We sell welding cells from a catalogue to small fabrication shops and training centres. They keep asking for an arc-welding arm whose torch cable doesn't hang outside, where it snags on fixtures and wears through. So I'd like a floor-mounted six-axis robot arm with a hollow wrist. The torch cable with its connector is up to 45 mm across and has to go right through. We expect to sell 600 a year, and I want the arm, without its cabinet, to cost us no more than €9,000 to build.

It carries 8 kg at a reach of 1,620 mm, measured from the base axis to the wrist centre. The load's centre of mass can be 150 mm in front of the flange and 100 mm off to the side, and the load may see 3 g. It should swing at least 150° to each side. The three main axes should manage 150°/s and the wrist axes 360°/s. I'd like it to return to a point within ±0.1 mm. It must stay put when the power goes. Keep it under 175 kg so a shop crane can place it. It works two shifts a day in spatter and dust, so IP54, and somebody leaning on an outside guard with 300 N shouldn't bend it.

It bolts to our cell floor with four M16 anchors on a 260 mm square, plus two 10 mm locating pins at (−100, −134) and (100, 134) mm from its centre, with the back of the base at +y. The tool end needs the ISO 9409-1-63-4-M6 bolt pattern. Our existing 400 V drive cabinet stands apart and plugs in at the back of the base. After a crash, customers should be able to set the zero positions again themselves, and to change the cable set without crimping new plugs. How you make it and who supplies it is up to you.

---

## What the load asks of each axis

The hard case is the arm stretched out level. I allow 18 kg for the link arm, 13 for the elbow housing with its drive, 12 for the forearm with its motors and 3 for the wrist. The 8 kg load then sits 1.70 m from the shoulder axis:

9.81 × (18 × 0.40 + 13 × 0.85 + 12 × 1.2 + 3 × 1.5 + 8 × 1.70) ≈ 500 N m.

The other axes follow the same way. In the 3 g column only the payload is raised to 3 g.

| Axis | Holding, N m | Payload at 3 g, N m | Drive, rated / peak, N m | Motor and total ratio |
|---|---|---|---|---|
| A1, turn | 0 | 435 | 450 / 1,000 | 2 kW, 122:1 |
| A2, shoulder | 500 | 765 | 600 / 1,300 | 2 kW, 168:1 |
| A3, elbow | 140 | 280 | 220 / 500 | 1 kW, 105:1 |
| A4, forearm roll | 25 | 65 | 36 / 90 | 400 W, 80:1 |
| A5, wrist bend | 21 | 60 | 34 / 74 | 400 W, 80:1 |
| A6, flange | 8 | 24 | 22 / 55 | 400 W, 60:1 |

A1 lifts nothing. The stretched arm has about 77 kg m² about it, so 1,000 N m reaches 150°/s in 2.62 × 77 / 1,000 = 0.2 s.

Each reducer's rating is at least the drive's rated torque. The suppliers must confirm the peaks, and the tilting moments on the reducers' own bearings, which carry every link.

## Main choices

| Question | Chosen | Alternative | Why it loses |
|---|---|---|---|
| Shoulder load | drive alone | counterbalance | 500 N m is already under the 600 rated |
| Arm castings | aluminium | iron | about 20 kg becomes 53; 33 kg at 0.8 m adds 260 N m and passes 600 |
| Link arm | one side, bowed outward | straight | an inner face 58 mm off centre would meet the cable drum around A4, 93 mm in radius |
| Wrist motors | in the forearm | at the wrist | a 106 mm nose round a 50 mm passage leaves 28 mm; the motor is 60 square |
| Forearm | one limb, open beside it | fork | a second limb like the first adds 56 mm and shuts the torch cable in |
| Zero setting | mechanical gauges | encoder on each output | six more encoders and their cables work against €9,000 |
| Large castings | sand | die casting | at 600 a year, dies this large pay back too slowly |

The axis lengths are 150 mm forward to the shoulder, 810 along the link, 200 up from the elbow and 630 to the wrist centre. Reach is 150 + 810 + √(200² + 630²) = 1,621 mm. At its middle the bowed link's inner face is 134 mm off centre, 23 mm beyond the forearm's belt cover.

## Turning a corner round the torch cable

The passage is 50 mm, through a guide tube in the forearm's root and a liner on the tool flange. The A4 and A6 drives must therefore be hollow. I specify flat strain wave units built to order, with bores of 55 and 54 mm. Being special, they cost more than stock units.

A belt and a 10 mm shaft carry A6's motion through the middle of the A5 unit. Two 48-tooth spiral mitre gears, 72 mm in pitch diameter, then turn the corner around the passage. A shim under the bearing quill sets their mesh. Bending A5 also turns A6, which the controller must cancel.

## Heavy axes

A1 to A3 use cycloidal reducers. A1 and A2 have a spur stage before them, which also sets the motor beside the axis. A3's motor is keyed straight into its reducer.

Backlash of 0.15 mm in A1's spur mesh, at 64.5 mm radius and before 36.75:1, gives 0.15 / 64.5 / 36.75 × 1,621 = 0.10 mm at the wrist centre if the load reverses. That is why the teeth are ground after hardening.

A1 to A3 end on steel pins in polyurethane sleeves. A slow overrun meets the sleeve; a runaway bends the pin, which is then replaced. A4 has a trailing stop ring, and A5 has rubber buffers.

## Pieces and how they are made

| Pieces | Material | Process | What it asks |
|---|---|---|---|
| Base, column | ductile iron | sand cast, milled | draft, cored rooms |
| Link arm, arm housing, forearm, wrist body, covers | aluminium A356, T6 | sand cast, machined | core openings, bosses at screws |
| Pinions, A1 and A2 gears | 16MnCr5 | turned, hobbed, hardened, ground | grinding stock |
| Tool flange, bevel shaft | 42CrMo4 | turned, ground | lead-ins to the seal tracks |
| Cable sleeve, stop pins | steel C45 | turned | sleeve track hardened and ground |
| Pulleys, bearing quill, A4 motor mount | aluminium 6061-T6 | turned or milled | |
| Floor plate, cable fence | galvanised sheet | laser; fence bent | one thickness, 2 mm |
| Elbow guard | S355, 3 mm | laser, bent | |
| Drum cover and lid | aluminium 5052 | laser, rolled | |
| Gauge cartridges and pins | stainless 303 | turned | |

The guard's free edge is 94 mm beyond its support: 300 × 94 / (122 × 3² / 6) = 154 MPa, against 355.

Motors with brakes and resolvers, reducers, belts, mitre gears, bearings, seals and connectors are bought.

## Keeping the cables out of the torch's way

In the base the cable set lies in a coil that winds and unwinds with A1, then rises through a tube on that axis. A fixed sleeve around the tube keeps gear oil out. Two soft hoses cross the shoulder and elbow. At A4 the cables roll as a loop inside a drum, which leaves the centre to the torch.

The hose bracket has a 40 mm hole and the forearm a 42 × 20 mm slot, so the plugs pass whole.

## Building and servicing it

1. Build the column with both reducers, lower it on the base and bolt it from below. Add the sleeve and motors.
2. Bolt on the link arm, then the arm housing with its drive.
3. Build wrist and forearm on the bench, and tension the belts by sliding plates and a shim.
4. Pull in the cables, slide the forearm home and bolt it from behind.
5. Fill with oil, close the covers and set the zeros.

For zeroing, a probe pushes a sprung pin into a V notch on the next link, on A1 to A5. A6 has two scribed lines. The A4 belt is changed after drawing the guide tube out rearward.

## Check against the brief

| Target | Verdict |
|---|---|
| 8 kg, 3 g | torque met on every axis for the payload's own 3 g; with the links' inertia, A1's 1,000 N m swings the load at about 2.4 g at full stretch; bearings and structure to be tested |
| 1,620 mm reach | met, 1,621 |
| 150° each side | met, 170° |
| 150°/s main axes | met on A1 and A3, which take 3,040 rpm of about 4,000 and 2,630 of about 3,700; A2 to be tested, as 150°/s needs 4,200 rpm from a motor rated near 4,000; lifting the full 500 N m at that speed takes 2.62 × 500 / 0.77 = 1,700 W of its 2,000, if the gears pass on 77%, so its maker must still confirm 4,200 rpm for short moves |
| 360°/s wrist | met; it takes at most 4,800 rpm from motors rated near 6,000 |
| ±0.1 mm | to be tested; gear backlash alone can use it up on reversal, but a repeated program comes to each point the same way every time, which is also how the trade measures it; if backlash makes the test fail, A1's motor must be located more closely, so that its mesh can run with less backlash |
| 45 mm torch cable | met, 50 mm bore; the cable's life in A5's bend is to be tested |
| Holds without power | met; A3 has the least in hand, needing 140 / 105 = 1.3 N m of a 4.5 N m brake |
| Under 175 kg | estimated at 150 to 160 kg, to be weighed |
| IP54 | to be tested; base, gear rooms and forearm are sealed, but drum and link arm are open and hold only cable; the drum's loop therefore runs in a closed sleeve, as an open braid would let spatter and dust through to its wires; its bending life in that sleeve is to be tested |
| 300 N on a guard | met, 154 MPa |
| Floor and tool patterns | met: 18 mm holes on a 260 mm square, 10 mm pin holes at (−100, −134) and (100, 134), four M6 on a 63 mm circle; the 50 mm bore replaces the standard's 40 mm recess, so tools locate on the 80 mm rim |
| 400 V cabinet | plugs in at the back; the position data's link to the existing cabinet is to be tested; the buyer must first give the cabinet's data protocol, pin layout and drive currents |
| Zeroing by the customer | to be tested; the gauges are built in, but the probe is a separate tool, still to be specified and supplied, and A6 is set by eye |
| Cable change | to be tested; wires are released at the base connector |
| Two shifts | not shown; the lives of reducers, bearings and belts must be worked out for a welding cycle, then tested |
| €9,000 | not costed; sand castings, mechanical gauges and standard motors serve it, the two special reducers don't; prices for all made and bought pieces, and for assembly, must be added up before release |

The weakest spot is the hoses. I estimate bends of about 55 mm radius at the ends of travel, tight for a 31 mm hose. They and the A4 loop are wear parts. The hose's maker must confirm that radius for constant bending; if it can't, the hoses need wider bows.

design.py (build123d, millimetres) builds the pieces and their assembly, and ends with product, the parts list, where each made piece names the folder of its shop programs. Its other words: bodies: what moves as one, the first standing still; joins: how the copies of a body hold; joints: a tree, each at 0 in the pose drawn; stops: copies that meet at the end of a range; couples: gears, screws, belts and cables; followers: pushed along until they touch; springs: their two ends; order: each copy with the way it comes from, and how far; show: about six seconds of the product at work; stands: false if it is held, hung or bolted down; mounted: what a wall, door or bench holds; pushed: stays until it is moved on; yearly: how many are made in a year; spec: the ratings, loads, sizes and flows of such a product; drives: what moves each axis; tools: tool points with their payload; harnesses: wires and cables with their ends, holds and runs, cut to length. Part 1 of 4:

FILE: design.py
"""Six-axis hollow-wrist industrial arm: 8 kg at 1,620 mm."""

import functools
import math
from bisect import bisect
from itertools import accumulate
from typing import NamedTuple

from build123d import *


X, Y, Z = Vector(1, 0, 0), Vector(0, 1, 0), Vector(0, 0, 1)
CUT = Mode.SUBTRACT
COARSE = {3: 0.5, 4: 0.7, 5: 0.8, 6: 1, 8: 1.25, 10: 1.5, 16: 2}
CLEAR = {3: 3.4, 4: 4.5, 5: 5.5, 6: 6.6, 8: 9, 10: 11, 16: 18}
WASHERS = {5: (5.3, 10, 1), 8: (8.4, 16, 1.6), 10: (10.5, 20, 2)}  # ISO 7089: bore, outside, thickness
LOCK_WASHERS, SHAFT_WASHER, NUT = {5: (5.3, 11, 1.2), 8: (8.4, 18, 2)}, (4.3, 15, 1.5), 6.8  # DIN 6796, pressed flat; the height of an M8 nut


class Holes(NamedTuple):
    """Like holes: their mouths, the way out of the metal, size and depth. spot is a counterbore over the mouth, (diameter, height), or if sunk a countersink."""
    mouths: list
    out: Vector
    d: float
    depth: float
    pitch: float = 0
    blind: bool = False
    spot: tuple = None
    sunk: bool = False

    @property
    def drilled(self):
        return self.depth + 3 * self.pitch * self.blind

    def behind(self, gap=0):
        """Where these holes meet the piece under them."""
        return [p - self.out * (self.depth + gap) for p in self.mouths]


class Seat(NamedTuple):
    """A machined bore: the middle of its mouth, the way out of the metal, size, depth and lead-in."""
    mouth: tuple
    out: Vector
    d: float
    depth: float
    lead: float = 0.5


class Notch(NamedTuple):
    """A 90 degree V groove: its middle on the face, the way out of the metal, the way it runs, length and depth."""
    at: Vector
    out: Vector
    along: Vector
    length: float
    depth: float


def gland(seat):
    """The recess at a seat's mouth for an O-ring of 1.5 mm cord: squeezed 27%, filled to 80%."""
    return seat._replace(d=seat.d + 4, depth=1.1, lead=0)


def under(seat):
    """What is left of a seat under its O-ring's recess."""
    step = gland(seat).depth
    return seat._replace(mouth=Vector(seat.mouth) - seat.out * step, depth=seat.depth - step, lead=min(seat.lead, 0.3))


def plain(mouths, out, d, depth, **more):
    return Holes([Vector(p) for p in mouths], Vector(out), d, depth, **more)


def clear(mouths, out, screw, depth, **more):
    return plain(mouths, out, CLEAR[screw], depth, **more)


def tapped(mouths, out, d, depth, blind=True, pitch=None, **more):
    return plain(mouths, out, d, depth, pitch=pitch or COARSE[d], blind=blind, **more)


def polar(radius, angle):
    return radius * math.cos(math.radians(angle)), radius * math.sin(math.radians(angle))


def facing(origin, out, across=None):
    """The plane at origin whose normal is out."""
    out = Vector(out)
    return Plane(origin, across or (Y if abs(out.X) > 0.999 else (X - out * out.X).normalized()), out)


def plan(z):
    """The plane of (x, y) at that height."""
    return Plane.XY.offset(z)


def side(y, x=0, z=0):
    """The plane of (x, z) at that y; its normal is -y."""
    return Plane((x, y, z), X, -Y)


def cross(x, y=0, z=0):
    """The plane of (y, z) at that x."""
    return Plane((x, y, z), Y, X)


def on(plane, spots):
    return [plane.from_local_coords(tuple(p)) for p in spots]


def ring(plane, radius, count, start=0, step=None):
    return on(plane, [polar(radius, start + k * (step or 360 / count)) for k in range(count)])


def box(u0, u1, v0, v1, radius=0):
    return [(u0, v0, radius), (u1, v0, radius), (u1, v1, radius), (u0, v1, radius)]


def band(r0, r1, z0, z1, edge=0):
    """The half section of a ring, its outer edges broken."""
    rim = [(r1 - edge, z0), (r1, z0 + edge), (r1, z1 - edge), (r1 - edge, z1)] if edge else [(r1, z0), (r1, z1)]
    return [(r0, z0), *rim, (r0, z1)]


# ---------------------------------------------------------------- Axes
SHOULDER_X, SHOULDER_Z, LINK_LENGTH, ELBOW_RISE, FOREARM_LENGTH, FLANGE_X = 150, 450, 810, 200, 630, 80
A1_POSE, A2_POSE, A3_POSE, A5_POSE = 90, -117.5, 87.5, 12
FLOOR = Location()
LINK = Pos(SHOULDER_X, 0, SHOULDER_Z) * Rot(0, A2_POSE + 90, 0)
ARM = LINK * Pos(0, 0, LINK_LENGTH) * Rot(0, A3_POSE - 90, 0)
FORE = ARM * Pos(0, 0, ELBOW_RISE)
WRIST = FORE * Pos(FOREARM_LENGTH, 0, 0) * Rot(0, A5_POSE, 0)
ABOUT_X, ABOUT_Y = cross(0), facing((0, 0, 0), Y)
A2_AXIS = facing((SHOULDER_X, 0, SHOULDER_Z), Y)
A3_AXIS = facing((0, 0, LINK_LENGTH), Y)
A4_AXIS = cross(0, 0, ELBOW_RISE)
A5_AXIS = side(0, FOREARM_LENGTH)
DRAFT = 1.5
FIT, CASE_FIT = 0.02, 0.035  # off the radius of each pilot, and of a cycloidal reducer's, which is f7: a sliding fit in its H7 seat
PRESS = 0.04  # on the diameter of a pressed pin, H7/u6

# ---------------------------------------------------------------- Mastering and end stops
# A probe pushes each cartridge's sprung pin onto the next link; the axis is at its mastering angle where the pin lies deepest in the V notch. A6 has two scribed lines
MASTERING = {"A1": 0, "A2": -120, "A3": 90, "A4": 0, "A5": 10}
LONG_GAUGE, SHORT_GAUGE = 41, 18  # from a cartridge's seat to the face with the notch: A1 to A3, and the wrist
GAUGE_THREAD, GAUGE_PITCH, GAUGE_HEAD, GAUGE_FLATS, GAUGE_PIN, GAUGE_TIP, GAUGE_GAP, NOTCH_DEPTH, MARK_DEPTH = 10, 1, 16, 14, 4, 1, 2, 1.5, 0.4
PROBE_THREAD, GAUGE_WELL = 12, 22  # the probe screws onto the head's M12x1 in place of its cap; the well takes a 14 socket, which is 19.7 across
GAUGE_TRAVEL = GAUGE_GAP + NOTCH_DEPTH - GAUGE_TIP / 2
# A1 to A3 stop on steel pins in polyurethane sleeves. The sleeve takes a slow overrun. In a runaway at full speed and load the pin bends, and is then changed:
# the 22 pin yields at 960 N m and takes A1's 640 J in 38 degrees with 30 kN, and A2's 370 J in 22 with 37 kN; the 14 pin yields at 250 N m and takes A3's 115 J in 26.
# The shanks are thick or long, so that the sockets stay elastic: 234 MPa at A1 and 215 at A2, in iron of 320; 148 at A3, in A356 of 165


class Pin(NamedTuple):
    """A stop pin: the part that bends, and the shank that is pressed in."""
    d: float
    height: float
    shank: float
    depth: float


A1_PIN, A2_PIN, A3_PIN, PIN_ROOT, PIN_LEAD = Pin(22, 42, 36, 35), Pin(22, 48, 22, 56), Pin(14, 34, 28, 28), 2, 2
BUFFER_GRIP = 0.6  # a sleeve's bore is this much under its pin
A1_BUFFER, A2_BUFFER, A3_BUFFER = (A1_PIN.d - BUFFER_GRIP, 28, 22), (A2_PIN.d - BUFFER_GRIP, 42, 22), (A3_PIN.d - BUFFER_GRIP, 26, 15)  # bore, outside, length
DOWEL, SMALL_DOWEL = 8, 4  # they clock each link on its reducer, and stand in both by their own diameter
# They are diamond pins. The p6 shank is pressed into the casting; the e8 head bears on two lands across the radius, and lets the reducer's hole lie 0.08 nearer to the pilot or further from it
DOWEL_GRIP, DOWEL_LAND, DOWEL_RELIEF = 0.02, 1 / 4, 30  # on the shank's diameter; as a share of the diameter; the angle of the flats


def gauge_hole(mouths, out, depth, over=0):
    return tapped(mouths, out, GAUGE_THREAD, depth, blind=False, pitch=GAUGE_PITCH, spot=(GAUGE_WELL, over) if over else None)


def dowel_hole(mouths, out, d=DOWEL):
    return plain(mouths, out, d, d + 1, blind=True)


# ---------------------------------------------------------------- Servo motors, with brake and resolver
class Servo(NamedTuple):
    square: float
    pilot: float
    circle: float
    screw: int
    flange: float
    shaft: float
    reach: float
    key: float
    stator: float  # the ends of stator, brake and resolver cap, behind the flange's face
    brake: float
    length: float


MAIN_SERVO = Servo(110, 95, 130, 8, 12, 19, 35, 6, 124, 162, 196)
ELBOW_SERVO = Servo(80, 70, 90, 6, 10, 19, 35, 6, 100, 134, 166)
WRIST_SERVO = Servo(60, 50, 70, 5, 8, 14, 30, 5, 58, 82, 104)
SOCKET_RISE, SOCKET_NOSE = 17, 20

# ---------------------------------------------------------------- Gearing
# Backlash is 0.15 in a mesh, 0.2 arcmin at A1. It lets the centres close by 0.21: pilots and their H7 seats take 0.12 of that at most, the column's two set-ups 0.05
MODULE, BACKLASH, GEAR_WIDTH = 1.5, 0.075, 14
PINION_TEETH, A1_TEETH, A2_TEETH, MITRE_TEETH, MITRE_FACE = 26, 86, 54, 48, 7
MITRE_SPIRAL, MITRE_BACKLASH = 35, 0.1
MITRE_LEAD = round(math.pi * MODULE * MITRE_TEETH * math.sqrt(2) / math.tan(math.radians(MITRE_SPIRAL)))  # a gear turns by this lead as it slides into mesh
RATIO = {"A1": 36.75, "A2": 81, "A3": 105, "A4": 50, "A5": 80, "A6": 50}
BELT_PITCH, BELT_WIDTH, BELT_BACK, GROOVE, GROOVE_DEPTH = 5, 9, 1.7, 3.2, 2.1  # HTD 5M
MOTOR_GROOVES, A4_GROOVES, A5_GROOVES, A6_GROOVES = 30, 48, 30, 36


def tip_radius(teeth):
    return MODULE * (teeth + 2) / 2


def pulley_radius(grooves):
    return round(grooves * BELT_PITCH / math.tau - 0.57, 2)


# ---------------------------------------------------------------- Base
FOOT, FOOT_TOP, FOOT_RELIEF, FOOT_PAD, ANCHOR_SQUARE, BASE_TOP = 307, 20, 3, 72, 260, 248
BASE_DRUM = [(0, 10), (151.5, 10), (147.5, 222), (146.2, 224), (145.6, BASE_TOP, 2), (135, BASE_TOP, 2), (133.5, 207, 6), (84, 207), (81, 210), (0, 210)]
DECK_UNDER, DECK_TOP = 185, 205
BASE_ROOM = [(0, -40), (118, -40), (120, FOOT_RELIEF), (120, FOOT_TOP), (139, FOOT_TOP, 6), (136, 189, 8), (82, 189), (75, DECK_UNDER - 3), (25, DECK_UNDER - 3), (25, 214), (24, 240), (0, 240)]
GASKET_SHEET, SPONGE_SHEET, GASKET, SHEET = 1.5, 2, 1.2, 2  # flat gaskets as cut from solid rubber and from sponge, and as squeezed, by 20% and 40%; the floor plate
SPONGE_GIVE = (SPONGE_SHEET - GASKET) / 2  # on each of its faces
PANEL_Y, PANEL_T, PANEL_HALF, PANEL_LOW, PANEL_HIGH = 174.8, 4, 85, 26, 167
PANEL_WINDOW, PANEL_ROOM = box(-66, 66, 45, 159, 10), box(-78, 78, FOOT_TOP + 1, 160, 8)
ANCHORS = clear(ring(plan(FOOT_TOP - 2), ANCHOR_SQUARE / math.sqrt(2), 4, 45), Z, 16, FOOT_TOP - 2, spot=(50, 3))
FOOT_PINS = dowel_hole([(-100, -134, 0), (100, 134, 0)], -Z, 10)  # for the foundation's two locating pins
A1_CARRIER_SEAT = Seat((0, 0, 210), Z, 140, 210 - DECK_TOP)
DECK_FACE = Seat((0, 0, DECK_UNDER - 3), -Z, 160, 3, 0)
SLEEVE_SEAT = Seat((0, 0, DECK_UNDER), -Z, 55, DECK_TOP - DECK_UNDER)
SLEEVE_GLAND, SLEEVE_LENGTH, SLEEVE_LEAD = gland(SLEEVE_SEAT), 120, (1.8, 5)  # the lip seal's lead-in is 20 degrees
CARRIER_GROOVE, CARRIER_CORD = (35, 39, 2.3), 3  # radii and depth, for the O-ring under the A1 carrier
FLOOR_PLATE_Z, FLOOR_OPENING = 6, 240
FLOOR_SEAT = Seat((0, 0, 0), -Z, 272, FLOOR_PLATE_Z + SHEET + GASKET, 0)
A1_CARRIER_BOLTS = clear(ring(plan(DECK_UNDER), 58, 9), -Z, 10, DECK_TOP - DECK_UNDER)
SLEEVE_BOLTS = clear(ring(plan(-4), 34, 4, 45), -Z, 5, 4)
FLOOR_BOLTS = clear(ring(plan(FLOOR_PLATE_Z), 128, 6), -Z, 5, SHEET)
PANEL = side(PANEL_Y + GASKET + PANEL_T)
PANEL_BOLTS = clear(on(PANEL, [(x, z) for x in (-76, 76) for z in (35, 96.5, 158)]), Y, 5, PANEL_T)
PANEL_OUTLINE = box(-PANEL_HALF, PANEL_HALF, PANEL_LOW, PANEL_HIGH, 8)
MOTOR_INLET, DATA_INLET, EARTH_BOLT = [facing(p, Y) for p in on(PANEL, [(0, 64), (34, 112), (-34, 112)])]
INLET_WINDOW, INLET_DEPTH = box(-43, 43, MOTOR_INLET.origin.Z - 18, MOTOR_INLET.origin.Z + 18, 3), 10
INLET_BOLTS = clear(on(plan(4), [(x, y) for x in (-55, 55) for y in (-16, 16)]), Z, 4, 4)
DATA_BOLTS = clear(ring(plan(3), 17.5, 4, 45), Z, 3, 3)
# The converter board stands on the inside of the connector plate, and comes out with it
BOARD, BOARD_Z, BOARD_T, STANDOFF, STANDOFF_HOLE = (120, 72), 119, 1.6, 25, 4.2
BOARD_PLANE = side(PANEL.origin.Y - STANDOFF, 0, BOARD_Z)
BOARD_HOLES = [(x, y) for x in (-55, 55) for y in (-31, 31)]
RESOLVER_HEADERS, DATA_HEADER = [(x, y) for y in (-27, 27) for x in (-38, -12, 14)], (40, -27)
BOARD_BOLTS = plain(on(BOARD_PLANE.offset(BOARD_T), BOARD_HOLES), -Y, 3.2, BOARD_T)
PANEL_HOLES = [PANEL_BOLTS, plain([DATA_INLET.origin], Y, 20, PANEL_T), plain(BOARD_BOLTS.behind(STANDOFF), Y, STANDOFF_HOLE, PANEL_T)]
PANEL_THREADS = [tapped(on(MOTOR_INLET, INLET_BOLTS.behind()), Y, 4, PANEL_T, blind=False), tapped(on(DATA_INLET, DATA_BOLTS.behind()), Y, 3, PANEL_T, blind=False),
                 tapped([EARTH_BOLT.origin], Y, 8, PANEL_T, blind=False)]
A1_STOP, A1_STOP_BOSS = Seat((0, 167, 208), Z, A1_PIN.shank, A1_PIN.depth, 0), [(-50, 137), (50, 137), (27, 198, 22), (-27, 198, 22)]
A1_GAUGE_R, A1_GAUGE_ANGLE = 140, 180
A1_NOTCH_WAY = Vector(*polar(1, A1_GAUGE_ANGLE + MASTERING["A1"] - A1_POSE))
A1_NOTCH = Notch(A1_NOTCH_WAY * A1_GAUGE_R + Z * BASE_TOP, Z, A1_NOTCH_WAY, 16, NOTCH_DEPTH)
A1_DOWEL = dowel_hole(ring(plan(DECK_TOP), 58, 1, 20), Z)
# The A1 oil runs out through the carrier, down into the deck and along it to a plug at the rear
OIL_WAY = Vector(*polar(1, 140))
A1_OIL_PORT = plain([OIL_WAY * 62 + Z * DECK_TOP], Z, 6, 8, blind=True)
PORT_SEAT = Seat(A1_OIL_PORT.mouths[0], Z, 8, 0)
A1_OIL_DRAIN = tapped([OIL_WAY * 148 + Z * 197], OIL_WAY, 10, 10, pitch=1)
A1_OIL_WAY = plain(A1_OIL_DRAIN.mouths, OIL_WAY, 9, 88, blind=True)
DRAIN = tapped([(0, -151.5, 33)], -Y, 10, 14, blind=False)
# The earth bar under the deck has a way, with its own screw, for each protective conductor
EARTH_BAR, BAR_SIZE, BAR_WAYS = facing((0, 71, DECK_UNDER), -Z), (66, 10, 8), [6.5 * (k - 2.5) for k in range(6)]
BAR_BOLTS = clear(ring(plan(BAR_SIZE[2]), 27, 2), Z, 5, BAR_SIZE[2])
BASE_EARTH = tapped(on(EARTH_BAR, BAR_BOLTS.behind()), -Z, 5, 12)
# A fence hangs from the deck by two ears, and keeps the board's cables out of the cable arm's way
FENCE_Y, FENCE_HALF, FENCE_LOW, FENCE_TOP, FENCE_EAR, FENCE_GAP, FENCE_CORNER = 94, 52, 102, 189, 22, (28, 172), 4
FENCE_BOLTS = clear([(x, FENCE_Y + 12, FENCE_TOP - SHEET) for x in (-38, 38)], -Z, 5, SHEET)
FENCE_THREADS = tapped(FENCE_BOLTS.behind(), -Z, 5, 10)
BASE_SEATS = [A1_CARRIER_SEAT, DECK_FACE, SLEEVE_GLAND, under(SLEEVE_SEAT), FLOOR_SEAT, gland(PORT_SEAT), A1_STOP]
BASE_HOLES = [ANCHORS, A1_CARRIER_BOLTS, FOOT_PINS, A1_DOWEL, A1_OIL_PORT, A1_OIL_WAY, A1_OIL_DRAIN, DRAIN, BASE_EARTH, FENCE_THREADS, tapped(on(plan(DECK_UNDER), SLEEVE_BOLTS.behind()), -Z, 5, 10),
              tapped(FLOOR_BOLTS.behind(GASKET), -Z, 5, FOOT_TOP - FLOOR_SEAT.depth, blind=False), tapped(PANEL_BOLTS.behind(GASKET), Y, 5, 11)]
BASE_CLAMPS = [facing((x, y, FLOOR_PLATE_Z + SHEET), Z, Vector(*polar(1, heading))) for x, y, heading in ((-80, 68, 220), (-92, -25, 305))]
FLOOR_PLATE, CLINCH_HOLE = FLOOR_SEAT.d - 2, 8.7
FLOOR_PLATE_HOLES = [FLOOR_BOLTS, plain([clamp.origin for clamp in BASE_CLAMPS], Z, CLINCH_HOLE, SHEET)]

# ---------------------------------------------------------------- Column
COLUMN_UNDER, COLUMN_DECK, A1_GEAR_Z, A2_GEAR_Y, A2_MOTOR_Y, A2_HUB_Y = 252, 312, 279, 53, 86, -46
COLUMN_DISC = [(0, COLUMN_UNDER), (156, COLUMN_UNDER), (156, 284, 8), (100, 297), (0, 302)]
# z, x0, x1, y0, y1, fullness
COWL = [(280, -130, 144, -108, 108, 2.3), (298, -117, 131, -91, 89, 2.5), (316, -112, 128, -80, 78, 2.8), (345, -110, 146, -64, 64, 3), (368, -104, 168, -53, 54, 3),
        (408, -70, 190, -44, 46, 3), (450, -26, 190, -36, 42, 3), (484, 12, 180, -26, 38, 3), (522, 80, 170, -12, 32, 3)]
COWL_WALL, COWL_FRONT = 9, 33
SHOULDER_DOME = [(0, -3), (106.9, -3), (107, 0), (106.4, 22), (105.4, 23.5), (104.6, 56, 14), (62, 78, 60), (0, 83)]
A1_MOTOR_ANGLE = 120
A1_MOTOR = facing((*polar(MODULE * (PINION_TEETH + A1_TEETH) / 2, A1_MOTOR_ANGLE), COLUMN_DECK), -Z, Vector(*polar(1, A1_MOTOR_ANGLE + 90)))
A2_MOTOR = facing((SHOULDER_X - MODULE * (PINION_TEETH + A2_TEETH) / 2, A2_MOTOR_Y, SHOULDER_Z), -Y, -Z)
A1_PAD = [(44, 0), (40, 130, 20), (-20, 156, 20), (-122, 98, 20), (-125, 0)]
BAY_FLOOR, A1_BOSS, A1_EARS = COLUMN_DECK - 2, 108, ring(A1_MOTOR, 62, 4, 45)
STOP_LUG, STOP_LUG_WIDTH = [(140, 256), (151, 256), (151, 228, 4), (182, 228, 8), (182, 268, 14), (156, 283), (140, 283)], 24
LUG_BLEND = ([(138, 253), (180, 253), (180, 266, 8), (155, 281), (138, 281)], [(138, 254), (150, 254), (150, 274, 4), (146, 280), (138, 280)], 10, 40)  # into the disc: two outlines and their y
LUG_STRIKE, LUG_BEVEL = 242, 38  # below this height its flanks fall back, so that it keeps to the pin's tip as that bends
A1_CASE_SEAT = Seat((0, 0, COLUMN_UNDER), -Z, 182, 24, 1)
A1_SEAL_SEAT = Seat((0, 0, 295), -Z, 68, 8, 1)
# The cable set comes down through A1 in a tube that turns with the column, to a clamp on an arm under the deck
CABLE_TUBE, CABLE_TUBE_BORE, CABLE_TUBE_END, BAY_BOSS = 45, 33, 166, 54
TUBE_SEAT = Seat((0, 0, BAY_FLOOR - 4), -Z, 42, 12)
BAY_HOLE = Seat((0, 0, TUBE_SEAT.mouth[2] + TUBE_SEAT.depth), -Z, CABLE_TUBE_BORE + 1, 6, 0)
CABLE_ARM, CABLE_ARM_R, CABLE_ARM_T = facing((0, 0, CABLE_TUBE_END), -Z, Vector(*polar(1, -25))), 70, 5
CABLE_ARM_BOLTS = clear(ring(plan(CABLE_ARM_T), (CABLE_TUBE + CABLE_TUBE_BORE) / 4, 4, 45), Z, 3, CABLE_ARM_T)
CABLE_TUBE_THREADS, CABLE_ARM_THREAD = tapped(on(CABLE_ARM, CABLE_ARM_BOLTS.behind()), -Z, 3, 8), tapped([(CABLE_ARM_R, 0, CABLE_ARM_T)], Z, 6, CABLE_ARM_T, blind=False)
A2_CASE_SEAT = Seat(A2_AXIS.origin, -Y, 160, 24, 1)
A1_CASE_BOLTS = clear(ring(plan(COLUMN_UNDER - 22), 102, 8, 7.5), -Z, 10, 22)
A2_CASE_BOLTS = clear(ring(A2_AXIS.offset(-24), 90, 16, 11.25), -Y, 8, 24)
A1_MOTOR_BOLTS, A2_MOTOR_BOLTS = [clear(ring(m.offset(-MAIN_SERVO.flange), MAIN_SERVO.circle / 2, 4, 45), -m.z_dir, 8, MAIN_SERVO.flange) for m in (A1_MOTOR, A2_MOTOR)]
A1_MOTOR_THREADS = [tapped([p for p in A1_MOTOR_BOLTS.behind() if (p.Y > 70) == blind], Z, 8, 15, blind) for blind in (True, False)]
A2_MOTOR_THREADS = [tapped([p for p in A2_MOTOR_BOLTS.behind() if (p.X < 90) == blind], Y, 8, 16, blind) for blind in (True, False)]
CLAMP_RISE, CLAMP_WIDTH, HOSE, BUNDLE, WRIST_BUNDLE = 38, 18, 31, 17, 11
CLAMP_BOLT = clear([(0, 0, 9)], Z, 6, 9, spot=(11, 60))
HOSE_CLAMP_FEET = [tapped([(-112, -76, 285)], Z, 6, 12, spot=(28, 8)), tapped([(-34, -134, 279)], Z, 6, 12, spot=(40, 16))]
BUNDLE_CLAMP_FOOT = tapped([(-90, -14, BAY_FLOOR - 2)], Z, 6, 12, spot=(28, 3))
COLUMN_POST = tapped([(-132, 54, 285)], Z, 5, 9, spot=(12, 4))
COLUMN_EARTH = tapped([(-113, 12, BAY_FLOOR + 2)], Z, 5, 10, spot=(18, 3))
# Three DIN 580 eyebolts seat on spot faces, each with open sky above it: on the disc, between the motors and on the shoulder; for transport
EYEBOLT_HOLES = [tapped([p], Z, 8, 15, spot=(22, over)) for p, over in (((-138, -28, 284), 8), ((17, 120, BAY_FLOOR - 2), 3), ((SHOULDER_X, 20, SHOULDER_Z + 103), 5))]
FIXTURE_HOLES = tapped([(*polar(140, a), 290) for a in (50, 168, 235, 300)], Z, 8, 290 - COLUMN_UNDER, blind=False)  # they hold the casting on the mill
A2_STOP = Seat(ring(side(-56, SHOULDER_X, SHOULDER_Z), 120, 1, 240)[0], -Y, A2_PIN.shank, A2_PIN.depth, 0)
A2_STOP_FACE = Seat(A2_STOP.mouth - Y * 14, -Y, 36, 14, 0)
A2_STOP_BOSS, A2_STOP_GRIP = 48, A2_PIN.depth - PIN_LEAD  # in the cowl: it holds the shank all round as far as its lead-in, and is open behind to let the air out
# Pads on the disc's rim for the fork-lift brackets: a thread between two pin holes
FORK_PADS, FORK_PAD = [facing((x, y, 268), Y * math.copysign(1, y)) for x, y in ((-68, -150), (39, -156), (-68, 150), (39, 156))], box(-25, 25, -11, 11, 5)
FORK_HOLES = [h for p in FORK_PADS for h in (tapped([p.origin], p.z_dir, 10, 16), plain(on(p, [(-16, 0), (16, 0)]), p.z_dir, 6, 8, blind=True))]
COWL_HOLES = [tapped([p], -Y, 6, 9) for p in ((12, -50, 422), (30, -58, 380))]  # in bosses, for a torch hose's bracket
A1_FILLER = tapped([(-83, 16, BAY_FLOOR - 2)], Z, 10, 11, blind=False, pitch=1, spot=(16, 3))
FILLER_POCKET = box(-90, -55, 7, 25, 8)  # it carries the gear room's ceiling out to the filler, so that the room fills and vents above the gears
A2_FILLERS = tapped(ring(side(82, SHOULDER_X, SHOULDER_Z), 62, 2, -65, 130), Y, 10, 24, blind=False, pitch=1, spot=(18, 3))
A1_GAUGE = gauge_hole(ring(plan(BASE_TOP + LONG_GAUGE), A1_GAUGE_R, 1, A1_GAUGE_ANGLE), Z, BASE_TOP + LONG_GAUGE - COLUMN_UNDER, 4)
GAUGE_LUG = [(-166, 256, 3), (-118, 256), (-118, 292), (-154, 292, 4), (-166, 276, 4)]
LUG_HOLE = plain([(-158, 15, 267)], Y, 6, 30)
A2_GAUGE_R = 120
A2_GAUGE = gauge_hole(ring(side(A2_HUB_Y + LONG_GAUGE, SHOULDER_X, SHOULDER_Z), A2_GAUGE_R, 1, -MASTERING["A2"]), Y, 14, 16)
MAIN_PILOTS = [Seat(A1_MOTOR.origin, Z, MAIN_SERVO.pilot, 4, 0), Seat(A2_MOTOR.origin, Y, MAIN_SERVO.pilot, 4)]
COLUMN_SEATS = [A1_CASE_SEAT, A1_SEAL_SEAT, Seat((0, 0, 303), -Z, 58, 3, 0), TUBE_SEAT, BAY_HOLE, A2_CASE_SEAT, Seat(A2_AXIS.offset(-3).origin, -Y, 198, 3, 0),
                *map(gland, MAIN_PILOTS), *map(under, MAIN_PILOTS), A2_STOP_FACE, A2_STOP]
COLUMN_HOLES = [tapped(A1_CASE_BOLTS.behind(), -Z, 10, 16), tapped(A2_CASE_BOLTS.behind(), -Y, 8, 18), *A1_MOTOR_THREADS,
                *A2_MOTOR_THREADS, *HOSE_CLAMP_FEET, BUNDLE_CLAMP_FOOT, COLUMN_POST, COLUMN_EARTH, *EYEBOLT_HOLES, FIXTURE_HOLES, *FORK_HOLES, *COWL_HOLES, A1_FILLER, A2_FILLERS, A1_GAUGE, A2_GAUGE, LUG_HOLE]
A1_GEAR, A2_GEAR = facing((0, 0, A1_GEAR_Z), Z, Vector(*polar(1, A1_MOTOR_ANGLE))), A2_AXIS.offset(A2_GEAR_Y)
A1_GEAR_BORE, A2_GEAR_BORE = 62, 20
A1_GEAR_BOLTS, A2_GEAR_BOLTS = [clear(ring(plan(8), r, 6), Z, 5, 8, spot=(10, GEAR_WIDTH - 8)) for r in (39, 19)]
PINION_HUB, PINION_START, PINION_FACE = 32, 5, 17
PINION_GRUB = tapped([(-PINION_HUB / 2, 0, 11)], -X, 5, 8, blind=False)

# ---------------------------------------------------------------- Link arm
# z, y of the outer and of the inner face, half width
LINK_ROWS = [(0, -138, -58, 84), (35, -148, -58, 80), (70, -158, -60, 74), (120, -171, -75, 69), (190, -186, -101, 64), (300, -200, -122, 60), (450, -208, -134, 56),
             (600, -205, -132, 52), (660, -195, -118, 51), (710, -178, -93, 53), (750, -159, -70, 58), (785, -141, -62, 64), (810, -129, -62, 66)]
LINK_ROOM = [(30, -136, -76, 36), (70, -148, -76, 42), (120, -162, -85, 54), (190, -177, -110, 55), (300, -191, -131, 51), (450, -199, -143, 47),
             (600, -196, -141, 43), (660, -186, -126, 42), (710, -168, -103, 38), (750, -148, -82, 33), (785, -130, -76, 32)]
LINK_TIPS, LINK_FULLNESS = (-116, -102), 7
A2_CARRIER_Y, A2_FLOOR_Y, A3_HUB_Y, A3_CARRIER_Y, A3_FLOOR_Y = -50, -68, -51, -55, -69
A2_HUB, A3_HUB, LINK_MOUTHS = 156, 118, [(ABOUT_Y, 128, A2_FLOOR_Y), (A3_AXIS, 100, A3_FLOOR_Y)]
LINK_POCKETS = [(box(-36, 36, 167, 219, 9), -171), (box(-33, 33, 617, 664, 9), -187)]  # outline, floor
CORE_HOLES, CORE_HOLE = (270, 550), 42
A2_CARRIER_SEAT = Seat((0, A2_HUB_Y, 0), Y, 140, A2_HUB_Y - A2_CARRIER_Y)
A3_CARRIER_SEAT = Seat((0, A3_HUB_Y, LINK_LENGTH), Y, 104, A3_HUB_Y - A3_CARRIER_Y)
A2_CARRIER_BOLTS = clear(ring(side(A2_FLOOR_Y), 49, 12, 15), -Y, 10, A2_CARRIER_Y - A2_FLOOR_Y)
A3_CARRIER_BOLTS = clear(ring(side(A3_FLOOR_Y, 0, LINK_LENGTH), 37, 10), -Y, 8, A3_CARRIER_Y - A3_FLOOR_Y)
# Each hose ends in a block clamp, which is shut on it outside the arm by two screws of its own, slid in with it through a mouth, and screwed to its seat from outside.
# A finger lines the lower one up through the core hole beside it, and the upper one, under its pocket, through the mouth. Both come out still on their hoses
LINK_CLAMPS = [facing((0, y, z), (0, *polar(1, angle))) for y, z, angle in ((-134, 310, 187), (-177, 641, -12))]
LINK_CLAMP_HALF, LINK_CLAMP_RISE, LINK_CAP = 30, 22, 18.5
LINK_CLAMP_THREADS = tapped(ring(Plane.XY, 11, 2), -Z, 5, 7)
LINK_CLAMP_BOLTS = [clear(on(seat.offset(-10), LINK_CLAMP_THREADS.mouths), -seat.z_dir, 5, 10, spot=(15.2, 2), sunk=True) for seat in LINK_CLAMPS]
LINK_CAP_BOLTS = clear(ring(plan(LINK_CLAMP_RISE + 8), 23, 2), Z, 5, 8, spot=(10, LINK_CAP))
LINK_CAP_THREADS = tapped(LINK_CAP_BOLTS.behind(), Z, 5, 13)
A3_STOP, A3_GAUGE_R = Seat((0, -64, LINK_LENGTH - 100), Y, A3_PIN.shank, A3_PIN.depth, 0), 82
A3_STOP_WAY = Seat((0, A3_HUB_Y, A3_STOP.mouth[2]), Y, A3_STOP.d + 1, A3_HUB_Y - A3_STOP.mouth[1], 0)  # it lets the pin's shank past the mastering pad
LINK_NOTCHES = [Notch(Vector(0, y, z), Y, Z, 18, NOTCH_DEPTH) for y, z in ((A2_HUB_Y, A2_GAUGE_R), (A3_HUB_Y, LINK_LENGTH - A3_GAUGE_R))]
A2_DOWEL, A3_DOWEL = dowel_hole([(0, A2_CARRIER_Y, -32)], Y), dowel_hole([(0, A3_CARRIER_Y, LINK_LENGTH - 22)], Y)
INNER_HOLES = tapped([(x, -108, 212) for x in (-10, 10)], Y, 5, 11, blind=False, spot=(9, 5))
DRESS_HOLES = [tapped([(-x, y, z), (x, y, z)], -Y, 6, 9, spot=(10, 10)) for x, y, z in ((54, -151, 72), (42, -154, 746))]
DRESS_HOLES += [tapped([(-24, y, z), (24, y, z)], -Y, 6, 12, blind=False, spot=(10, 10)) for y, z in ((-177, 151), (-186, 682))]
DRESS_HOLES += [tapped([(0, -119, -74)], -Y, 5, 8, spot=(8, 5))]
LINK_EARTH = tapped([(0, A2_FLOOR_Y, 8)], -Y, 5, 10)
LINK_SEATS = [A2_CARRIER_SEAT, A3_CARRIER_SEAT, Seat((0, A2_FLOOR_Y - 3, 0), -Y, 120, 3, 0), Seat((0, A3_FLOOR_Y - 3, LINK_LENGTH), -Y, 92, 3, 0), A3_STOP_WAY, A3_STOP]
LINK_HOLES = [A2_CARRIER_BOLTS, A3_CARRIER_BOLTS, A2_DOWEL, A3_DOWEL, INNER_HOLES, LINK_EARTH, *DRESS_HOLES, *LINK_CLAMP_BOLTS]

# ---------------------------------------------------------------- Arm housing and drum
A3_CASE_Y, A3_EAR_Y, A3_MOTOR_Y, BRACKET_Y, BRACKET_T = -18, 12, 26, -45, 5
ELBOW_CUP = [(0, A3_CASE_Y), (80.5, A3_CASE_Y), (81, 0), (79.6, 52, 5), (70, 52, 3), (68, A3_MOTOR_Y + 3, 4), (0, A3_MOTOR_Y + 3)]
NECK = [(40, -52, 64, -15, 44, 3.5), (70, -22, 74, -16, 46, 3.5), (100, 6, 78, -23, 48, 3.5), (125, 26, 78, -40, 52, 3.5), (150, 45, 77, -58, 60, 3.5)]
DRUM_START, DRUM_END, DRUM_R, DRUM_T, STEP_X, A4_OUTPUT_X = 80, 220, 90, 3, 100, 194
DRUM_BACK = (34, 70)  # x of the slanted rear face, at its bottom and top
# A4's trailing stop: a block on the forearm picks up the tab of a loose ring, whose shoe then meets the end of a window in the spool's collar, at 190 degrees each way
COLLAR_R, COLLAR_X, STOP_RING_X, STOP_RING_T = 55, 170, A4_OUTPUT_X + 3, 5
SPOOL_END = STOP_RING_X + STOP_RING_T
A4_BLOCK_ANGLE, A4_GAUGE_X, STOP_RING, STOP_TAB, SHOE_ANGLE, RING_SWING = 30, 177, (46.2, 49.8), box(50, 60, -5, 5, 1), 25, 24
DRUM_SPOOL = [(0, 10), (82, 10), (88, DRUM_START - 4), (DRUM_R - 0.1, DRUM_START - 2), (DRUM_R - 0.1, STEP_X), (54, STEP_X + 3, 6), (53, COLLAR_X - 2), (COLLAR_R, COLLAR_X),
              (COLLAR_R, SPOOL_END), (0, SPOOL_END)]
DRUM_ROOM_R = 70  # the wall round it carries the forearm's moment into the neck
DRUM_ROOM = [(0, -10), (DRUM_ROOM_R, -10), (DRUM_ROOM_R, STEP_X - 9, 5), (47, STEP_X - 6, 12), (46, A4_OUTPUT_X - 15), (24, A4_OUTPUT_X - 15), (24, 235), (0, 235)]
STOP_BOSS = [(*polar(r, a), 5) for r, a in ((78, 13), (106, 11), (119, 30), (112, 50), (78, 47))]
GUARD = facing((polar(86, -26)[0], 0, polar(86, -26)[1]), (polar(1, -26)[0], 0, polar(1, -26)[1]), Y)
GUARD_PAD, GUARD_SPAN, GUARD_Y, GUARD_LIP, GUARD_CORNER, GUARD_T = (-16, 42), (-44, 78), (14, 136), 20, 4, 3
A3_MOTOR = facing((0, A3_MOTOR_Y, 0), -Y, Z)
A3_CASE_SEAT = Seat((0, A3_CASE_Y, 0), -Y, 124, 26, 1)
A4_OUTPUT_SEAT = Seat((STOP_RING_X, 0, ELBOW_RISE), X, 92, 3)
STOP_RING_SEAT = Seat((SPOOL_END, 0, ELBOW_RISE), X, 100.6, STOP_RING_T, 0)
STOP_RING_PLANE = facing(A4_OUTPUT_SEAT.mouth, X, (0, *polar(-1, A4_BLOCK_ANGLE)))
A4_NOTCH = Notch(ring(A4_AXIS.offset((COLLAR_X + SPOOL_END) / 2 - 1), COLLAR_R, 1, A4_BLOCK_ANGLE)[0], -STOP_RING_PLANE.x_dir, X, SPOOL_END - COLLAR_X + 4, NOTCH_DEPTH)
A4_DOWEL = dowel_hole(ring(A4_AXIS.offset(A4_OUTPUT_X), 38, 1, 90), X, SMALL_DOWEL)
PROBE_HOLE = plain(ring(cross(A4_GAUGE_X), DRUM_R + DRUM_T, 1, A4_BLOCK_ANGLE), A4_NOTCH.out, GAUGE_WELL, DRUM_T + 1)
GUIDE_TUBE, PASSAGE, GUIDE_X, GUIDE_LENGTH = 53, 50, A4_OUTPUT_X - 12, 224
# A set screw's tip in a hole keeps the guide tube, which is drawn out rearward to change the A4 belt
GUIDE_HOLE = plain([(GUIDE_TUBE / 2, 0, 6)], X, 5.1, 2)
GUIDE_GRUB = tapped([(GUIDE_X + GUIDE_HOLE.mouths[0].Z, 38, ELBOW_RISE)], Y, 5, 15, blind=False, spot=(6, 17))
A3_CASE_BOLTS = clear(ring(side(A3_CASE_Y - 18), 69, 16, 11.25), -Y, 6, 18)
A3_MOTOR_BOLTS = clear(ring(A3_MOTOR.offset(-ELBOW_SERVO.flange), ELBOW_SERVO.circle / 2, 4, 45), Y, 6, ELBOW_SERVO.flange)
A4_OUTPUT_BOLTS = clear(ring(A4_AXIS.offset(A4_OUTPUT_X - 12), 38, 12, 15), -X, 5, 12)
BRACKET_BOLTS = clear(on(side(BRACKET_Y - BRACKET_T), [polar(92, 21), polar(92, 39), polar(108, 30)]), -Y, 6, BRACKET_T)
HOSE_END, FITTING_FLANGE, FITTING_BEND, FITTING_ANGLE, FITTING_HEADING = (144, 60), 5, 25, 45, -5  # an elbow fitting leads the hose off away from A3
HOSE_FITTING = side(BRACKET_Y - BRACKET_T, *HOSE_END)
FITTING_FOOT = plan(FITTING_FLANGE).rotated((0, 0, FITTING_HEADING))
FITTING_SOCKET = Plane(FITTING_FOOT.location * Pos(FITTING_BEND, 0, 0) * Rot(0, FITTING_ANGLE, 0) * Pos(-FITTING_BEND, 0, 0))
HOSE_BRACKET = [(80, 22, 6), (112, 31, 10), (144, 25, 10), (184, 40, 10), (184, 94, 10), (108, 94, 12), (60, 62, 6)]
BRACKET_HOLE = 40  # it passes a 21 plug beside the 13 bundle
FITTING_BOLTS = clear(ring(plan(FITTING_FLANGE), 26, 2, 90), Z, 5, FITTING_FLANGE)
FITTING_THREADS = tapped(on(HOSE_FITTING, FITTING_BOLTS.behind()), -Y, 5, BRACKET_T, blind=False)
GUARD_BOLTS = clear(on(GUARD.offset(GUARD_T), [(28, -22), (28, 52)]), GUARD.z_dir, 6, GUARD_T)
# The A4 loop's moving leg rides up a long ramp onto the drum's ring. It is tied before the forearm is slid home; in service the ring is unscrewed and slid back to bare the tie
DRUM_SCREW_X, RING_WIDTH, RING_T, RING_RAMP = (92, 214), 32, 5, 22
DRUM_SCREW_ANGLES = [middle + way * 4.5 for middle in (180, 0) for way in (-1, 1)]  # a pair at each end of each shell
DRUM_SCREW_WAYS = [Vector(0, *polar(1, angle)) for angle in DRUM_SCREW_ANGLES]
DRUM_BOLTS, RING_BOLTS = [[clear([X * x + out * (DRUM_R + DRUM_T)], out, 4, DRUM_T) for out in DRUM_SCREW_WAYS] for x in DRUM_SCREW_X]
DRUM_THREADS = [tapped([p + A4_AXIS.origin for p in h.behind(0.1)], h.out, 4, 7) for h in DRUM_BOLTS]
# The cables come in through a notch at the lid's lower seam, beyond the end of the A4 loop's way, so that the loop rolls on an unbroken wall
DRUM_SEAM, LID_SPAN, DRUM_NOTCH = 0.6, (-45, 90), (STEP_X + 2, STEP_X + 24, -14)  # angles from +y toward +z; from, to, and up to this angle
COVER_SPAN = LID_SPAN[1], LID_SPAN[0] + 360
# The A4 cable loop and its tie posts
POST_R, LOOP_R, LOOP_ENTRY, LOOP_FIXED, LOOP_MOVING, POST, SHORT_POST = 79, 69, 22, 60, 84, 50, 20
ENTRY_POST, FIXED_POST = [tapped(ring(A4_AXIS.offset(STEP_X), POST_R, 1, angle), X, 5, 9, spot=(12, 3)) for angle in (LOOP_ENTRY, LOOP_FIXED)]
A3_GAUGE = gauge_hole(ring(side(A3_HUB_Y + LONG_GAUGE), A3_GAUGE_R, 1, MASTERING["A3"] - 180), Y, 8, 63)
A3_EAR, A3_WELL_RIB = box(-16, 40, -98, -60, 8), [(-20, -74), (20, -74), (11, -64, 6), (-11, -64, 6)]  # the rib backs the cup's wall where the well runs down it
ARM_EARTH = tapped(on(side(42), [polar(100, 30)]), Y, 5, 10, spot=(18, 3))
A3_FILLERS = tapped([(0, A3_MOTOR_Y, z) for z in (-51, 51)], Y, 10, 15, blind=False, pitch=1)
ELBOW_PILOT = Seat(A3_MOTOR.origin, Y, ELBOW_SERVO.pilot, 4)
ARM_SEATS = [A3_CASE_SEAT, Seat((0, A3_MOTOR_Y + 3, 0), Y, 124, 3, 0), gland(ELBOW_PILOT), under(ELBOW_PILOT), STOP_RING_SEAT, A4_OUTPUT_SEAT,
             Seat((A4_OUTPUT_X, 0, ELBOW_RISE), X, GUIDE_TUBE + 0.1, 12), Seat((A4_OUTPUT_X - 15, 0, ELBOW_RISE), -X, 88, 3, 0)]
ARM_HOLES = [tapped(A3_CASE_BOLTS.behind(), -Y, 6, 14), tapped(A3_MOTOR_BOLTS.behind(), Y, 6, 15, blind=False), A4_OUTPUT_BOLTS, tapped(BRACKET_BOLTS.behind(), -Y, 6, 15),
             tapped(GUARD_BOLTS.behind(), GUARD.z_dir, 6, 12), ENTRY_POST, FIXED_POST, A3_GAUGE, ARM_EARTH, A4_DOWEL, A3_FILLERS, GUIDE_GRUB, *DRUM_THREADS]

# ---------------------------------------------------------------- Forearm
ROOT_X, ROOT_FLOOR, ROOT_FRONT, ROOT_R = 221, 237, 249, 93
INNER_Y, WEB_Y, JOINT_Y, COVER_Y, LEFT_Y, WALL, COVER_WALL, COVER_EDGE = -55, -68, -89, -111, 60, 5, 4, 20
NOSE_R, COVER_START, RIM, RIM_SPAN = 62, 242, 10, (404, 600)  # the rims of the belt room are this thick along the one-sided arm, which they stiffen
FELT_SEAT, FELT_X, HOOD_GAP, FOAM = 58, 398, 3.7, 5  # seals round the guide tube and under the motor cover
# x, z, corner radius
FORE_SIDE = [(241, -45, 26), (379, -45, 70), (430, -7, 40), (676, -78, NOSE_R), (706, 50, NOSE_R), (335, 118, 320), (241, 116, 36)]
FORE_ROOT = [(0, ROOT_X), (ROOT_R, ROOT_X), (ROOT_R, ROOT_FRONT, 9), (62, ROOT_FRONT + 2, 5), (62, 362, 40), (36, 404, 6), (0, 406)]
ROOT_LUGS = [(box(226, 247, -62, -41, 8), 84), (box(242, 260, -72, -54, 6), 48)]  # outline, height
FORE_CUTAWAY = [(398, 100), (414, -20, 60), (480, INNER_Y, 80), (720, INNER_Y), (720, 100)]
MOTOR_ROOM = [(ROOT_FRONT, -34, 12), (366, -34, 20), (397, -12, 10), (397, 98, 10), (335, 111, 100), (ROOT_FRONT, 109, 26)]
CROTCH = [(390, 10), (403, 10), (409, -27, 40), (450, -49), (450, -54), (390, -54)]  # cored out behind the open side
SHELVES = [box(240, 286, 38, 49, 4), box(266, 286, -46, -26, 4), box(240, 273, 72, 83, 5), box(324, 338, 93, 120, 6)]  # for the A4 motor's mount, a tie post and the earth screw
BELT_CHANNEL = [(0, -43), (62, -30.5), (62, 38.5), (0, 43)]
A4_MOTOR = facing((281, 93.7, 6), -X, Z)
A5_MOTOR = facing((364, WEB_Y, 60), -Y, -Z)
A6_MOTOR = facing((299, WEB_Y, 66), -Y, -Z)
PLATE_T, PLATE, PLATE_SLOTS, PLATE_TRAVEL = 4, box(-34, 52, -31, 31, 6), [(43, -20), (43, 20)], 3
PLATE_FACING = [(263, 4, 7), (399, 4, 7), (399, 97, 7), (335, 104, 7), (263, 104, 7)]
WRIST_MOTOR_BOLTS = clear(ring(plan(PLATE_T), WRIST_SERVO.circle / 2, 4, 45), Z, 5, PLATE_T)
SIDE_PLATE_BOLTS = clear([p for m in (A5_MOTOR, A6_MOTOR) for p in on(m.offset(PLATE_T), PLATE_SLOTS)], -Y, 5, PLATE_T)
SHIM = 1  # under the A4 motor's mount: cut from 0.5 to 1.5 mm sheet, and picked to tension the belt
MOUNT_T, MOUNT_SOLE = 10, LEFT_Y + SHIM - A4_MOTOR.origin.Y
MOUNT = [(-42, MOUNT_SOLE), (42, MOUNT_SOLE), (42, -22), (31, -22, 3.5), (31, 31, 6), (-31, 31, 6), (-31, -22, 3.5), (-42, -22)]
MOUNT_SEAT = Seat((0, 0, MOUNT_T), Z, WRIST_SERVO.pilot, MOUNT_T)
A4_MOTOR_BOLTS = clear(ring(plan(MOUNT_T), WRIST_SERVO.circle / 2, 4, 45), Z, 5, MOUNT_T)
MOUNT_BOLTS = clear([(x, -22, MOUNT_T / 2) for x in (-38, 38)], Y, 4, -22 - MOUNT_SOLE)
A4_CASE_SEAT = Seat((ROOT_FLOOR, 0, 0), -X, 100, 5)
A5_CASE_SEAT = Seat((FOREARM_LENGTH, WEB_Y, 0), -Y, 97, INNER_Y - WEB_Y)
A4_CASE_CIRCLE, A4_FLANGE_X = 59, ROOT_FLOOR - 10
A4_CASE_BOLTS = clear(ring(cross(A4_FLANGE_X), A4_CASE_CIRCLE, 12, A4_BLOCK_ANGLE - 15), -X, 5, 10)  # the first two hold the stop block as well
A4_BLOCK = facing((A4_FLANGE_X, 0, 0), -X, A4_NOTCH.out)
BLOCK_T, BLOCK_HEIGHT, BLOCK_TOP = 10, A4_FLANGE_X - A4_GAUGE_X + 9, COLLAR_R + SHORT_GAUGE
BLOCK_FOOT = [(49.5, -22, 2), (62, -22, 4), (BLOCK_TOP + 1, -11, 4), (BLOCK_TOP + 1, 11, 4), (62, 22, 4), (49.5, 22, 2), (57.5, 0, 50)]
BLOCK_POST = box(COLLAR_R + 1, BLOCK_TOP, -9, 9, 1)
BLOCK_BOLTS = clear(ring(plan(BLOCK_T), A4_CASE_CIRCLE, 2, -15, 30), Z, 5, BLOCK_T)
# Two dowels run from the block through the reducer's flange into the forearm: they take the stop's blow, and keep the cartridge in its place
BLOCK_DOWEL, BLOCK_DOWELS = 24, plain([(60, y, 0) for y in (-7, 7)], -Z, SMALL_DOWEL, 8, blind=True)
A4_CASE_DOWELS = plain(on(A4_BLOCK, BLOCK_DOWELS.mouths), -X, SMALL_DOWEL, A4_CASE_BOLTS.depth)
ROOT_DOWELS = BLOCK_DOWELS._replace(mouths=A4_CASE_DOWELS.behind(), out=-X)
A4_GAUGE = gauge_hole([(BLOCK_TOP, 0, A4_FLANGE_X - A4_GAUGE_X)], X, SHORT_GAUGE - 1)
A5_CASE_BOLTS = clear(ring(side(WEB_Y - 6, FOREARM_LENGTH), 52, 12, 15), -Y, 3, 6)

A5_CASE_THREADS = tapped(A5_CASE_BOLTS.behind(), -Y, 3, 8)
COVER_BOLTS = clear(on(side(JOINT_Y - GASKET - 9), [(251, 72), (251, -4), (420, 92), (411, -8), (592, 60), (572, -37)]), -Y, 4, 9, spot=(8, 14))
HOOD_Y, HOOD_RIM, HOOD_BOSS = LEFT_Y + GASKET, 4.5, 15
ROOT_AT_JOINT = box(ROOT_X, ROOT_FRONT + 2, -ROOT_R, 71)
HOOD_BOLTS = clear(on(side(HOOD_Y + 14), [(268, 102.5), (392, 93.5), (346, -34.5), (298, -35)]), Y, 4, 14, spot=(8, 61))
# The slot passes a wrist motor's plug, 22.2 x 14 over its latch, beside the whole bundle
CABLE_SLOT, SLOT_LENGTH, SLOT_WIDTH = facing((ROOT_FLOOR, *polar(73.5, 61)), X, Vector(0, *polar(1, 61 + 90))), 42, 20
HOOD_POST = tapped([(266, LEFT_Y, 77)], Y, 5, 9)
FORE_EARTH = tapped([(331, LEFT_Y, 100)], Y, 5, 10)
MOVING_POST = tapped(ring(cross(ROOT_FLOOR), POST_R, 1, LOOP_MOVING), -X, 5, 14, blind=False)
SERVICE = facing((530, INNER_Y - 2, 18), Y)
SERVICE_BOLTS = clear(ring(plan(3), 20, 4, 45), Z, 3, 3)
# Behind the wrist stands a lug with A5's cartridge and a buffer on each flank; round it the wall is milled back, to clear the wrist
A5_RELIEF, A5_RELIEF_END, A5_LUG_HEIGHT, A5_LUG_HALF, A5_LUG_END = 1.5, 88, 19, 8, 68
A5_LUG = facing((FOREARM_LENGTH, INNER_Y - A5_RELIEF, 0), Y, (-X).rotate(Axis.Y, MASTERING["A5"]))
A5_LUG_PLAN = box(56, A5_LUG_END, -A5_LUG_HALF, A5_LUG_HALF, 1)
A5_GAUGE = gauge_hole(on(A5_LUG, [(A5_LUG_END, 0, 10.5)]), A5_LUG.x_dir, 12)
WRIST_BUFFER, WRIST_BUFFER_T = box(-6, 6, -5, 5, 1), 5
SERVICE_SEAT = Seat(SERVICE.origin, Y, 30, 12)
FORE_SEATS = [Seat((ROOT_X, 0, 0), -X, 170, ROOT_FLOOR - ROOT_X, 0), A4_CASE_SEAT, Seat((FOREARM_LENGTH, JOINT_Y, 0), -Y, 112, WEB_Y - JOINT_Y, 0), A5_CASE_SEAT,
              Seat(SERVICE.offset(2).origin, Y, 54, 2, 0), gland(SERVICE_SEAT), under(SERVICE_SEAT)]
FORE_HOLES = [tapped(A4_CASE_BOLTS.behind(), -X, 5, 11.5), A5_CASE_THREADS, tapped(SIDE_PLATE_BOLTS.behind(), -Y, 5, 10, blind=False),
              tapped(on(A4_MOTOR, MOUNT_BOLTS.behind(SHIM)), Y, 4, 10), tapped(COVER_BOLTS.behind(GASKET), -Y, 4, 12), tapped(HOOD_BOLTS.behind(GASKET), Y, 4, 13),
              tapped(on(SERVICE, SERVICE_BOLTS.behind()), Y, 3, 6), HOOD_POST, FORE_EARTH, MOVING_POST, A5_GAUGE, ROOT_DOWELS]
# Each part of the motor cover: outline at the joint, outline at the crown, y of the crown.
HOOD = [([(243, -43, 24), (362, -43, 40), (403, -14, 14), (403, 103, 14), (335, 116, 200), (243, 114, 34)],
         [(245, -40, 16), (363, -40, 30), (400, -14, 14), (400, 70, 14), (335, 77, 200), (245, 76, 24)], 134),
        (box(142, 290, -37, 40, 18), box(146, 280, -33, 33, 16), 110)]
A4_PULLEY_X, A5_PULLEY_Y, A6_PULLEY_Y, PULLEY_T = 249.5, -77.5, -94, 11.5
A4_WHEEL, A5_WHEEL = facing((A4_PULLEY_X + PULLEY_T, 0, 0), -X), facing((FOREARM_LENGTH, A5_PULLEY_Y - PULLEY_T, 0), Y)

# ---------------------------------------------------------------- Wrist
WRIST_FACE_Y, WRIST_DISC_R, WRIST_RING_R, WRIST_FRONT, A6_CASE_X, A6_OUTPUT_X = -54, 50, 53, 76, 44, 68
WRIST_RIDGE_Y = -PASSAGE / 2 - 0.5  # the disc's inner face clears the passage, and falls away from the parting
GEAR_ROOM, GEAR_ROOM_START, FLANGE_D, FLANGE_CIRCLE = 77, 29.5, 80, 63  # ISO 9409-1-63-4-M6, with the 50 passage in place of its 40 recess
# The A5 output screws clamp the quill's flange, and a shim that is picked from 0.3 to 0.8 mm sheet to set the mitre gears' mesh
QUILL_FLANGE, MESH_SHIM = 4, 0.5
QUILL_SEAT = Seat((0, WRIST_FACE_Y, 0), -Y, 94, QUILL_FLANGE + MESH_SHIM, 0)
A5_ROOM_FLOOR, TRENCH_R = 34, 28  # the floor stands in the mitre gear's dish, to back the liner seal; the teeth run in a trench round it
A5_ROOM = Seat((0, WRIST_FACE_Y + QUILL_SEAT.depth, 0), -Y, GEAR_ROOM, -WRIST_FACE_Y - QUILL_SEAT.depth - A5_ROOM_FLOOR, 1)
WRIST_CHEEKS = [(30, -21), (54, -37, 2), (60, -30, 3), (61, 0), (60, 30, 3), (54, 37, 2), (30, 21)]  # between disc and nose: their flanks meet the A5 buffers
A6_CASE_SEAT = Seat((WRIST_FRONT, 0, 0), X, 95, WRIST_FRONT - A6_CASE_X)
A5_OUTPUT_CIRCLE = (43.5, 9, 72, 27)  # radius, screws, first angle, step
A5_OUTPUT_BOLTS = clear(ring(side(-30), *A5_OUTPUT_CIRCLE), Y, 3, -30 - WRIST_FACE_Y, spot=(6.5, 5))
A6_CASE_BOLTS = clear(ring(cross(30), 43.5, 9, -100, 25), -X, 3, A6_CASE_X - 30, spot=(6.5, 5))
QUILL_HOLES = clear(ring(plan(-WRIST_FACE_Y), *A5_OUTPUT_CIRCLE), Z, 3, QUILL_FLANGE)
WRIST_FILLERS = [tapped([(36, 0, 51 * s)], Z * s, 6, 13, blind=False, spot=(12, 3)) for s in (-1, 1)]
LINER_TRACK, LINER_SEAL_W, LINER_SEAL_X, LINER_BOSS_R, LINER_BACK = 52, 7, 16, 36, 12
LINER_SEAL = Seat((GEAR_ROOM_START, 0, 0), X, 62, GEAR_ROOM_START - LINER_SEAL_X)
A6_ROOM = Seat((A6_CASE_X, 0, 0), X, GEAR_ROOM, A6_CASE_X - GEAR_ROOM_START)
# An O-ring of 1.5 cord lies on each side of the A6 case's screws, and of the flange's. Their grooves are 2 wide and 1.15 deep: squeezed 23%, filled to 77%
CORD, CORD_GROOVE, CORD_DEPTH = 1.5, 2, 1.15
CASE_RING, CASE_RING_X, FACE_RING, SPIGOT_RING, SPIGOT_RING_Z, SPIGOT_R, SPIGOT = 92, 57, 70, 53, -4, 28 - FIT, 8
A6_MARK = Notch(Vector(WRIST_FRONT, 0, 50), X, Z, 8, MARK_DEPTH)
A5_NOTCH = Notch(Vector(-WRIST_DISC_R, -41, 0), -X, Y, 30, NOTCH_DEPTH)
WRIST_SEATS = [QUILL_SEAT, A5_ROOM, A6_CASE_SEAT,
               gland(A6_ROOM), under(A6_ROOM), LINER_SEAL, Seat((LINER_SEAL_X, 0, 0), X, LINER_TRACK + 1, 6, 0)]
WRIST_HOLES = [A5_OUTPUT_BOLTS, A6_CASE_BOLTS, *WRIST_FILLERS]
FLANGE = facing((A6_OUTPUT_X, 0, 0), X, Z)
FLANGE_T = FLANGE_X - A6_OUTPUT_X
FLANGE_BOLTS = clear(ring(plan(FLANGE_T - 5), FLANGE_CIRCLE / 2, 8, 22.5), Z, 4, FLANGE_T - 5, spot=(8, 5))
FLANGE_HOLES = [FLANGE_BOLTS, tapped(ring(plan(FLANGE_T), FLANGE_CIRCLE / 2, 4, 45), Z, 6, 6.5), plain(ring(plan(FLANGE_T), FLANGE_CIRCLE / 2, 1), Z, 6, 7, blind=True)]
FLANGE_MARK = Notch(Vector(FLANGE_D / 2 - 3, 0, FLANGE_T), Z, X, 8, MARK_DEPTH)
SHAFT_D, BEARING_D, BEARING_W, BEARINGS_AT = 10, 19, 5, (56, 84)  # 6800
BEARING_SEAT = BEARING_D - 0.01  # M7
# The bevel shaft's collar is the lip seal's hardened track. One screw draws the mitre gear against it, another the bearings, spacer, thrust collar and pulley.
# The thrust collar spreads that screw's 4.5 kN on the pulley's hub, at 20 MPa. Gear and pulley are keyed, DIN 6885 A 3 x 3
SHAFT_START, SHAFT_END, PULLEY_HUB, PULLEY_HUB_START, PULLEY_HUB_END = 40, 101.5, 22, -2, 8
GEAR_HUB, BEVEL_SEAL, RING_LAND = (SHAFT_START - 0.5, 48), (14, 24, 7), 12.5  # from, to; DIN 3760; what bears on an inner ring is no wider than this
KEY, KEY_SEAT, GEAR_KEY, PULLEY_KEY = 3, SHAFT_D / 2 - 1.8, (44, 6), (96.5, 8)  # middle, length
HUB_KEYWAY = box(0, SHAFT_D / 2 + 1.4, -KEY / 2, KEY / 2)
SHAFT_THREADS = [tapped([(0, 0, z)], out, 4, 10) for z, out in ((SHAFT_END, Z), (SHAFT_START, -Z))]

# ---------------------------------------------------------------- Turned pieces: the outside and the bore as (radius, z), z rising
C = 0.5  # chamfer


def bore(d, z0, z1):
    return [(d / 2 + C, z0), (d / 2, z0 + C), (d / 2, z1 - C), (d / 2 + C, z1)]
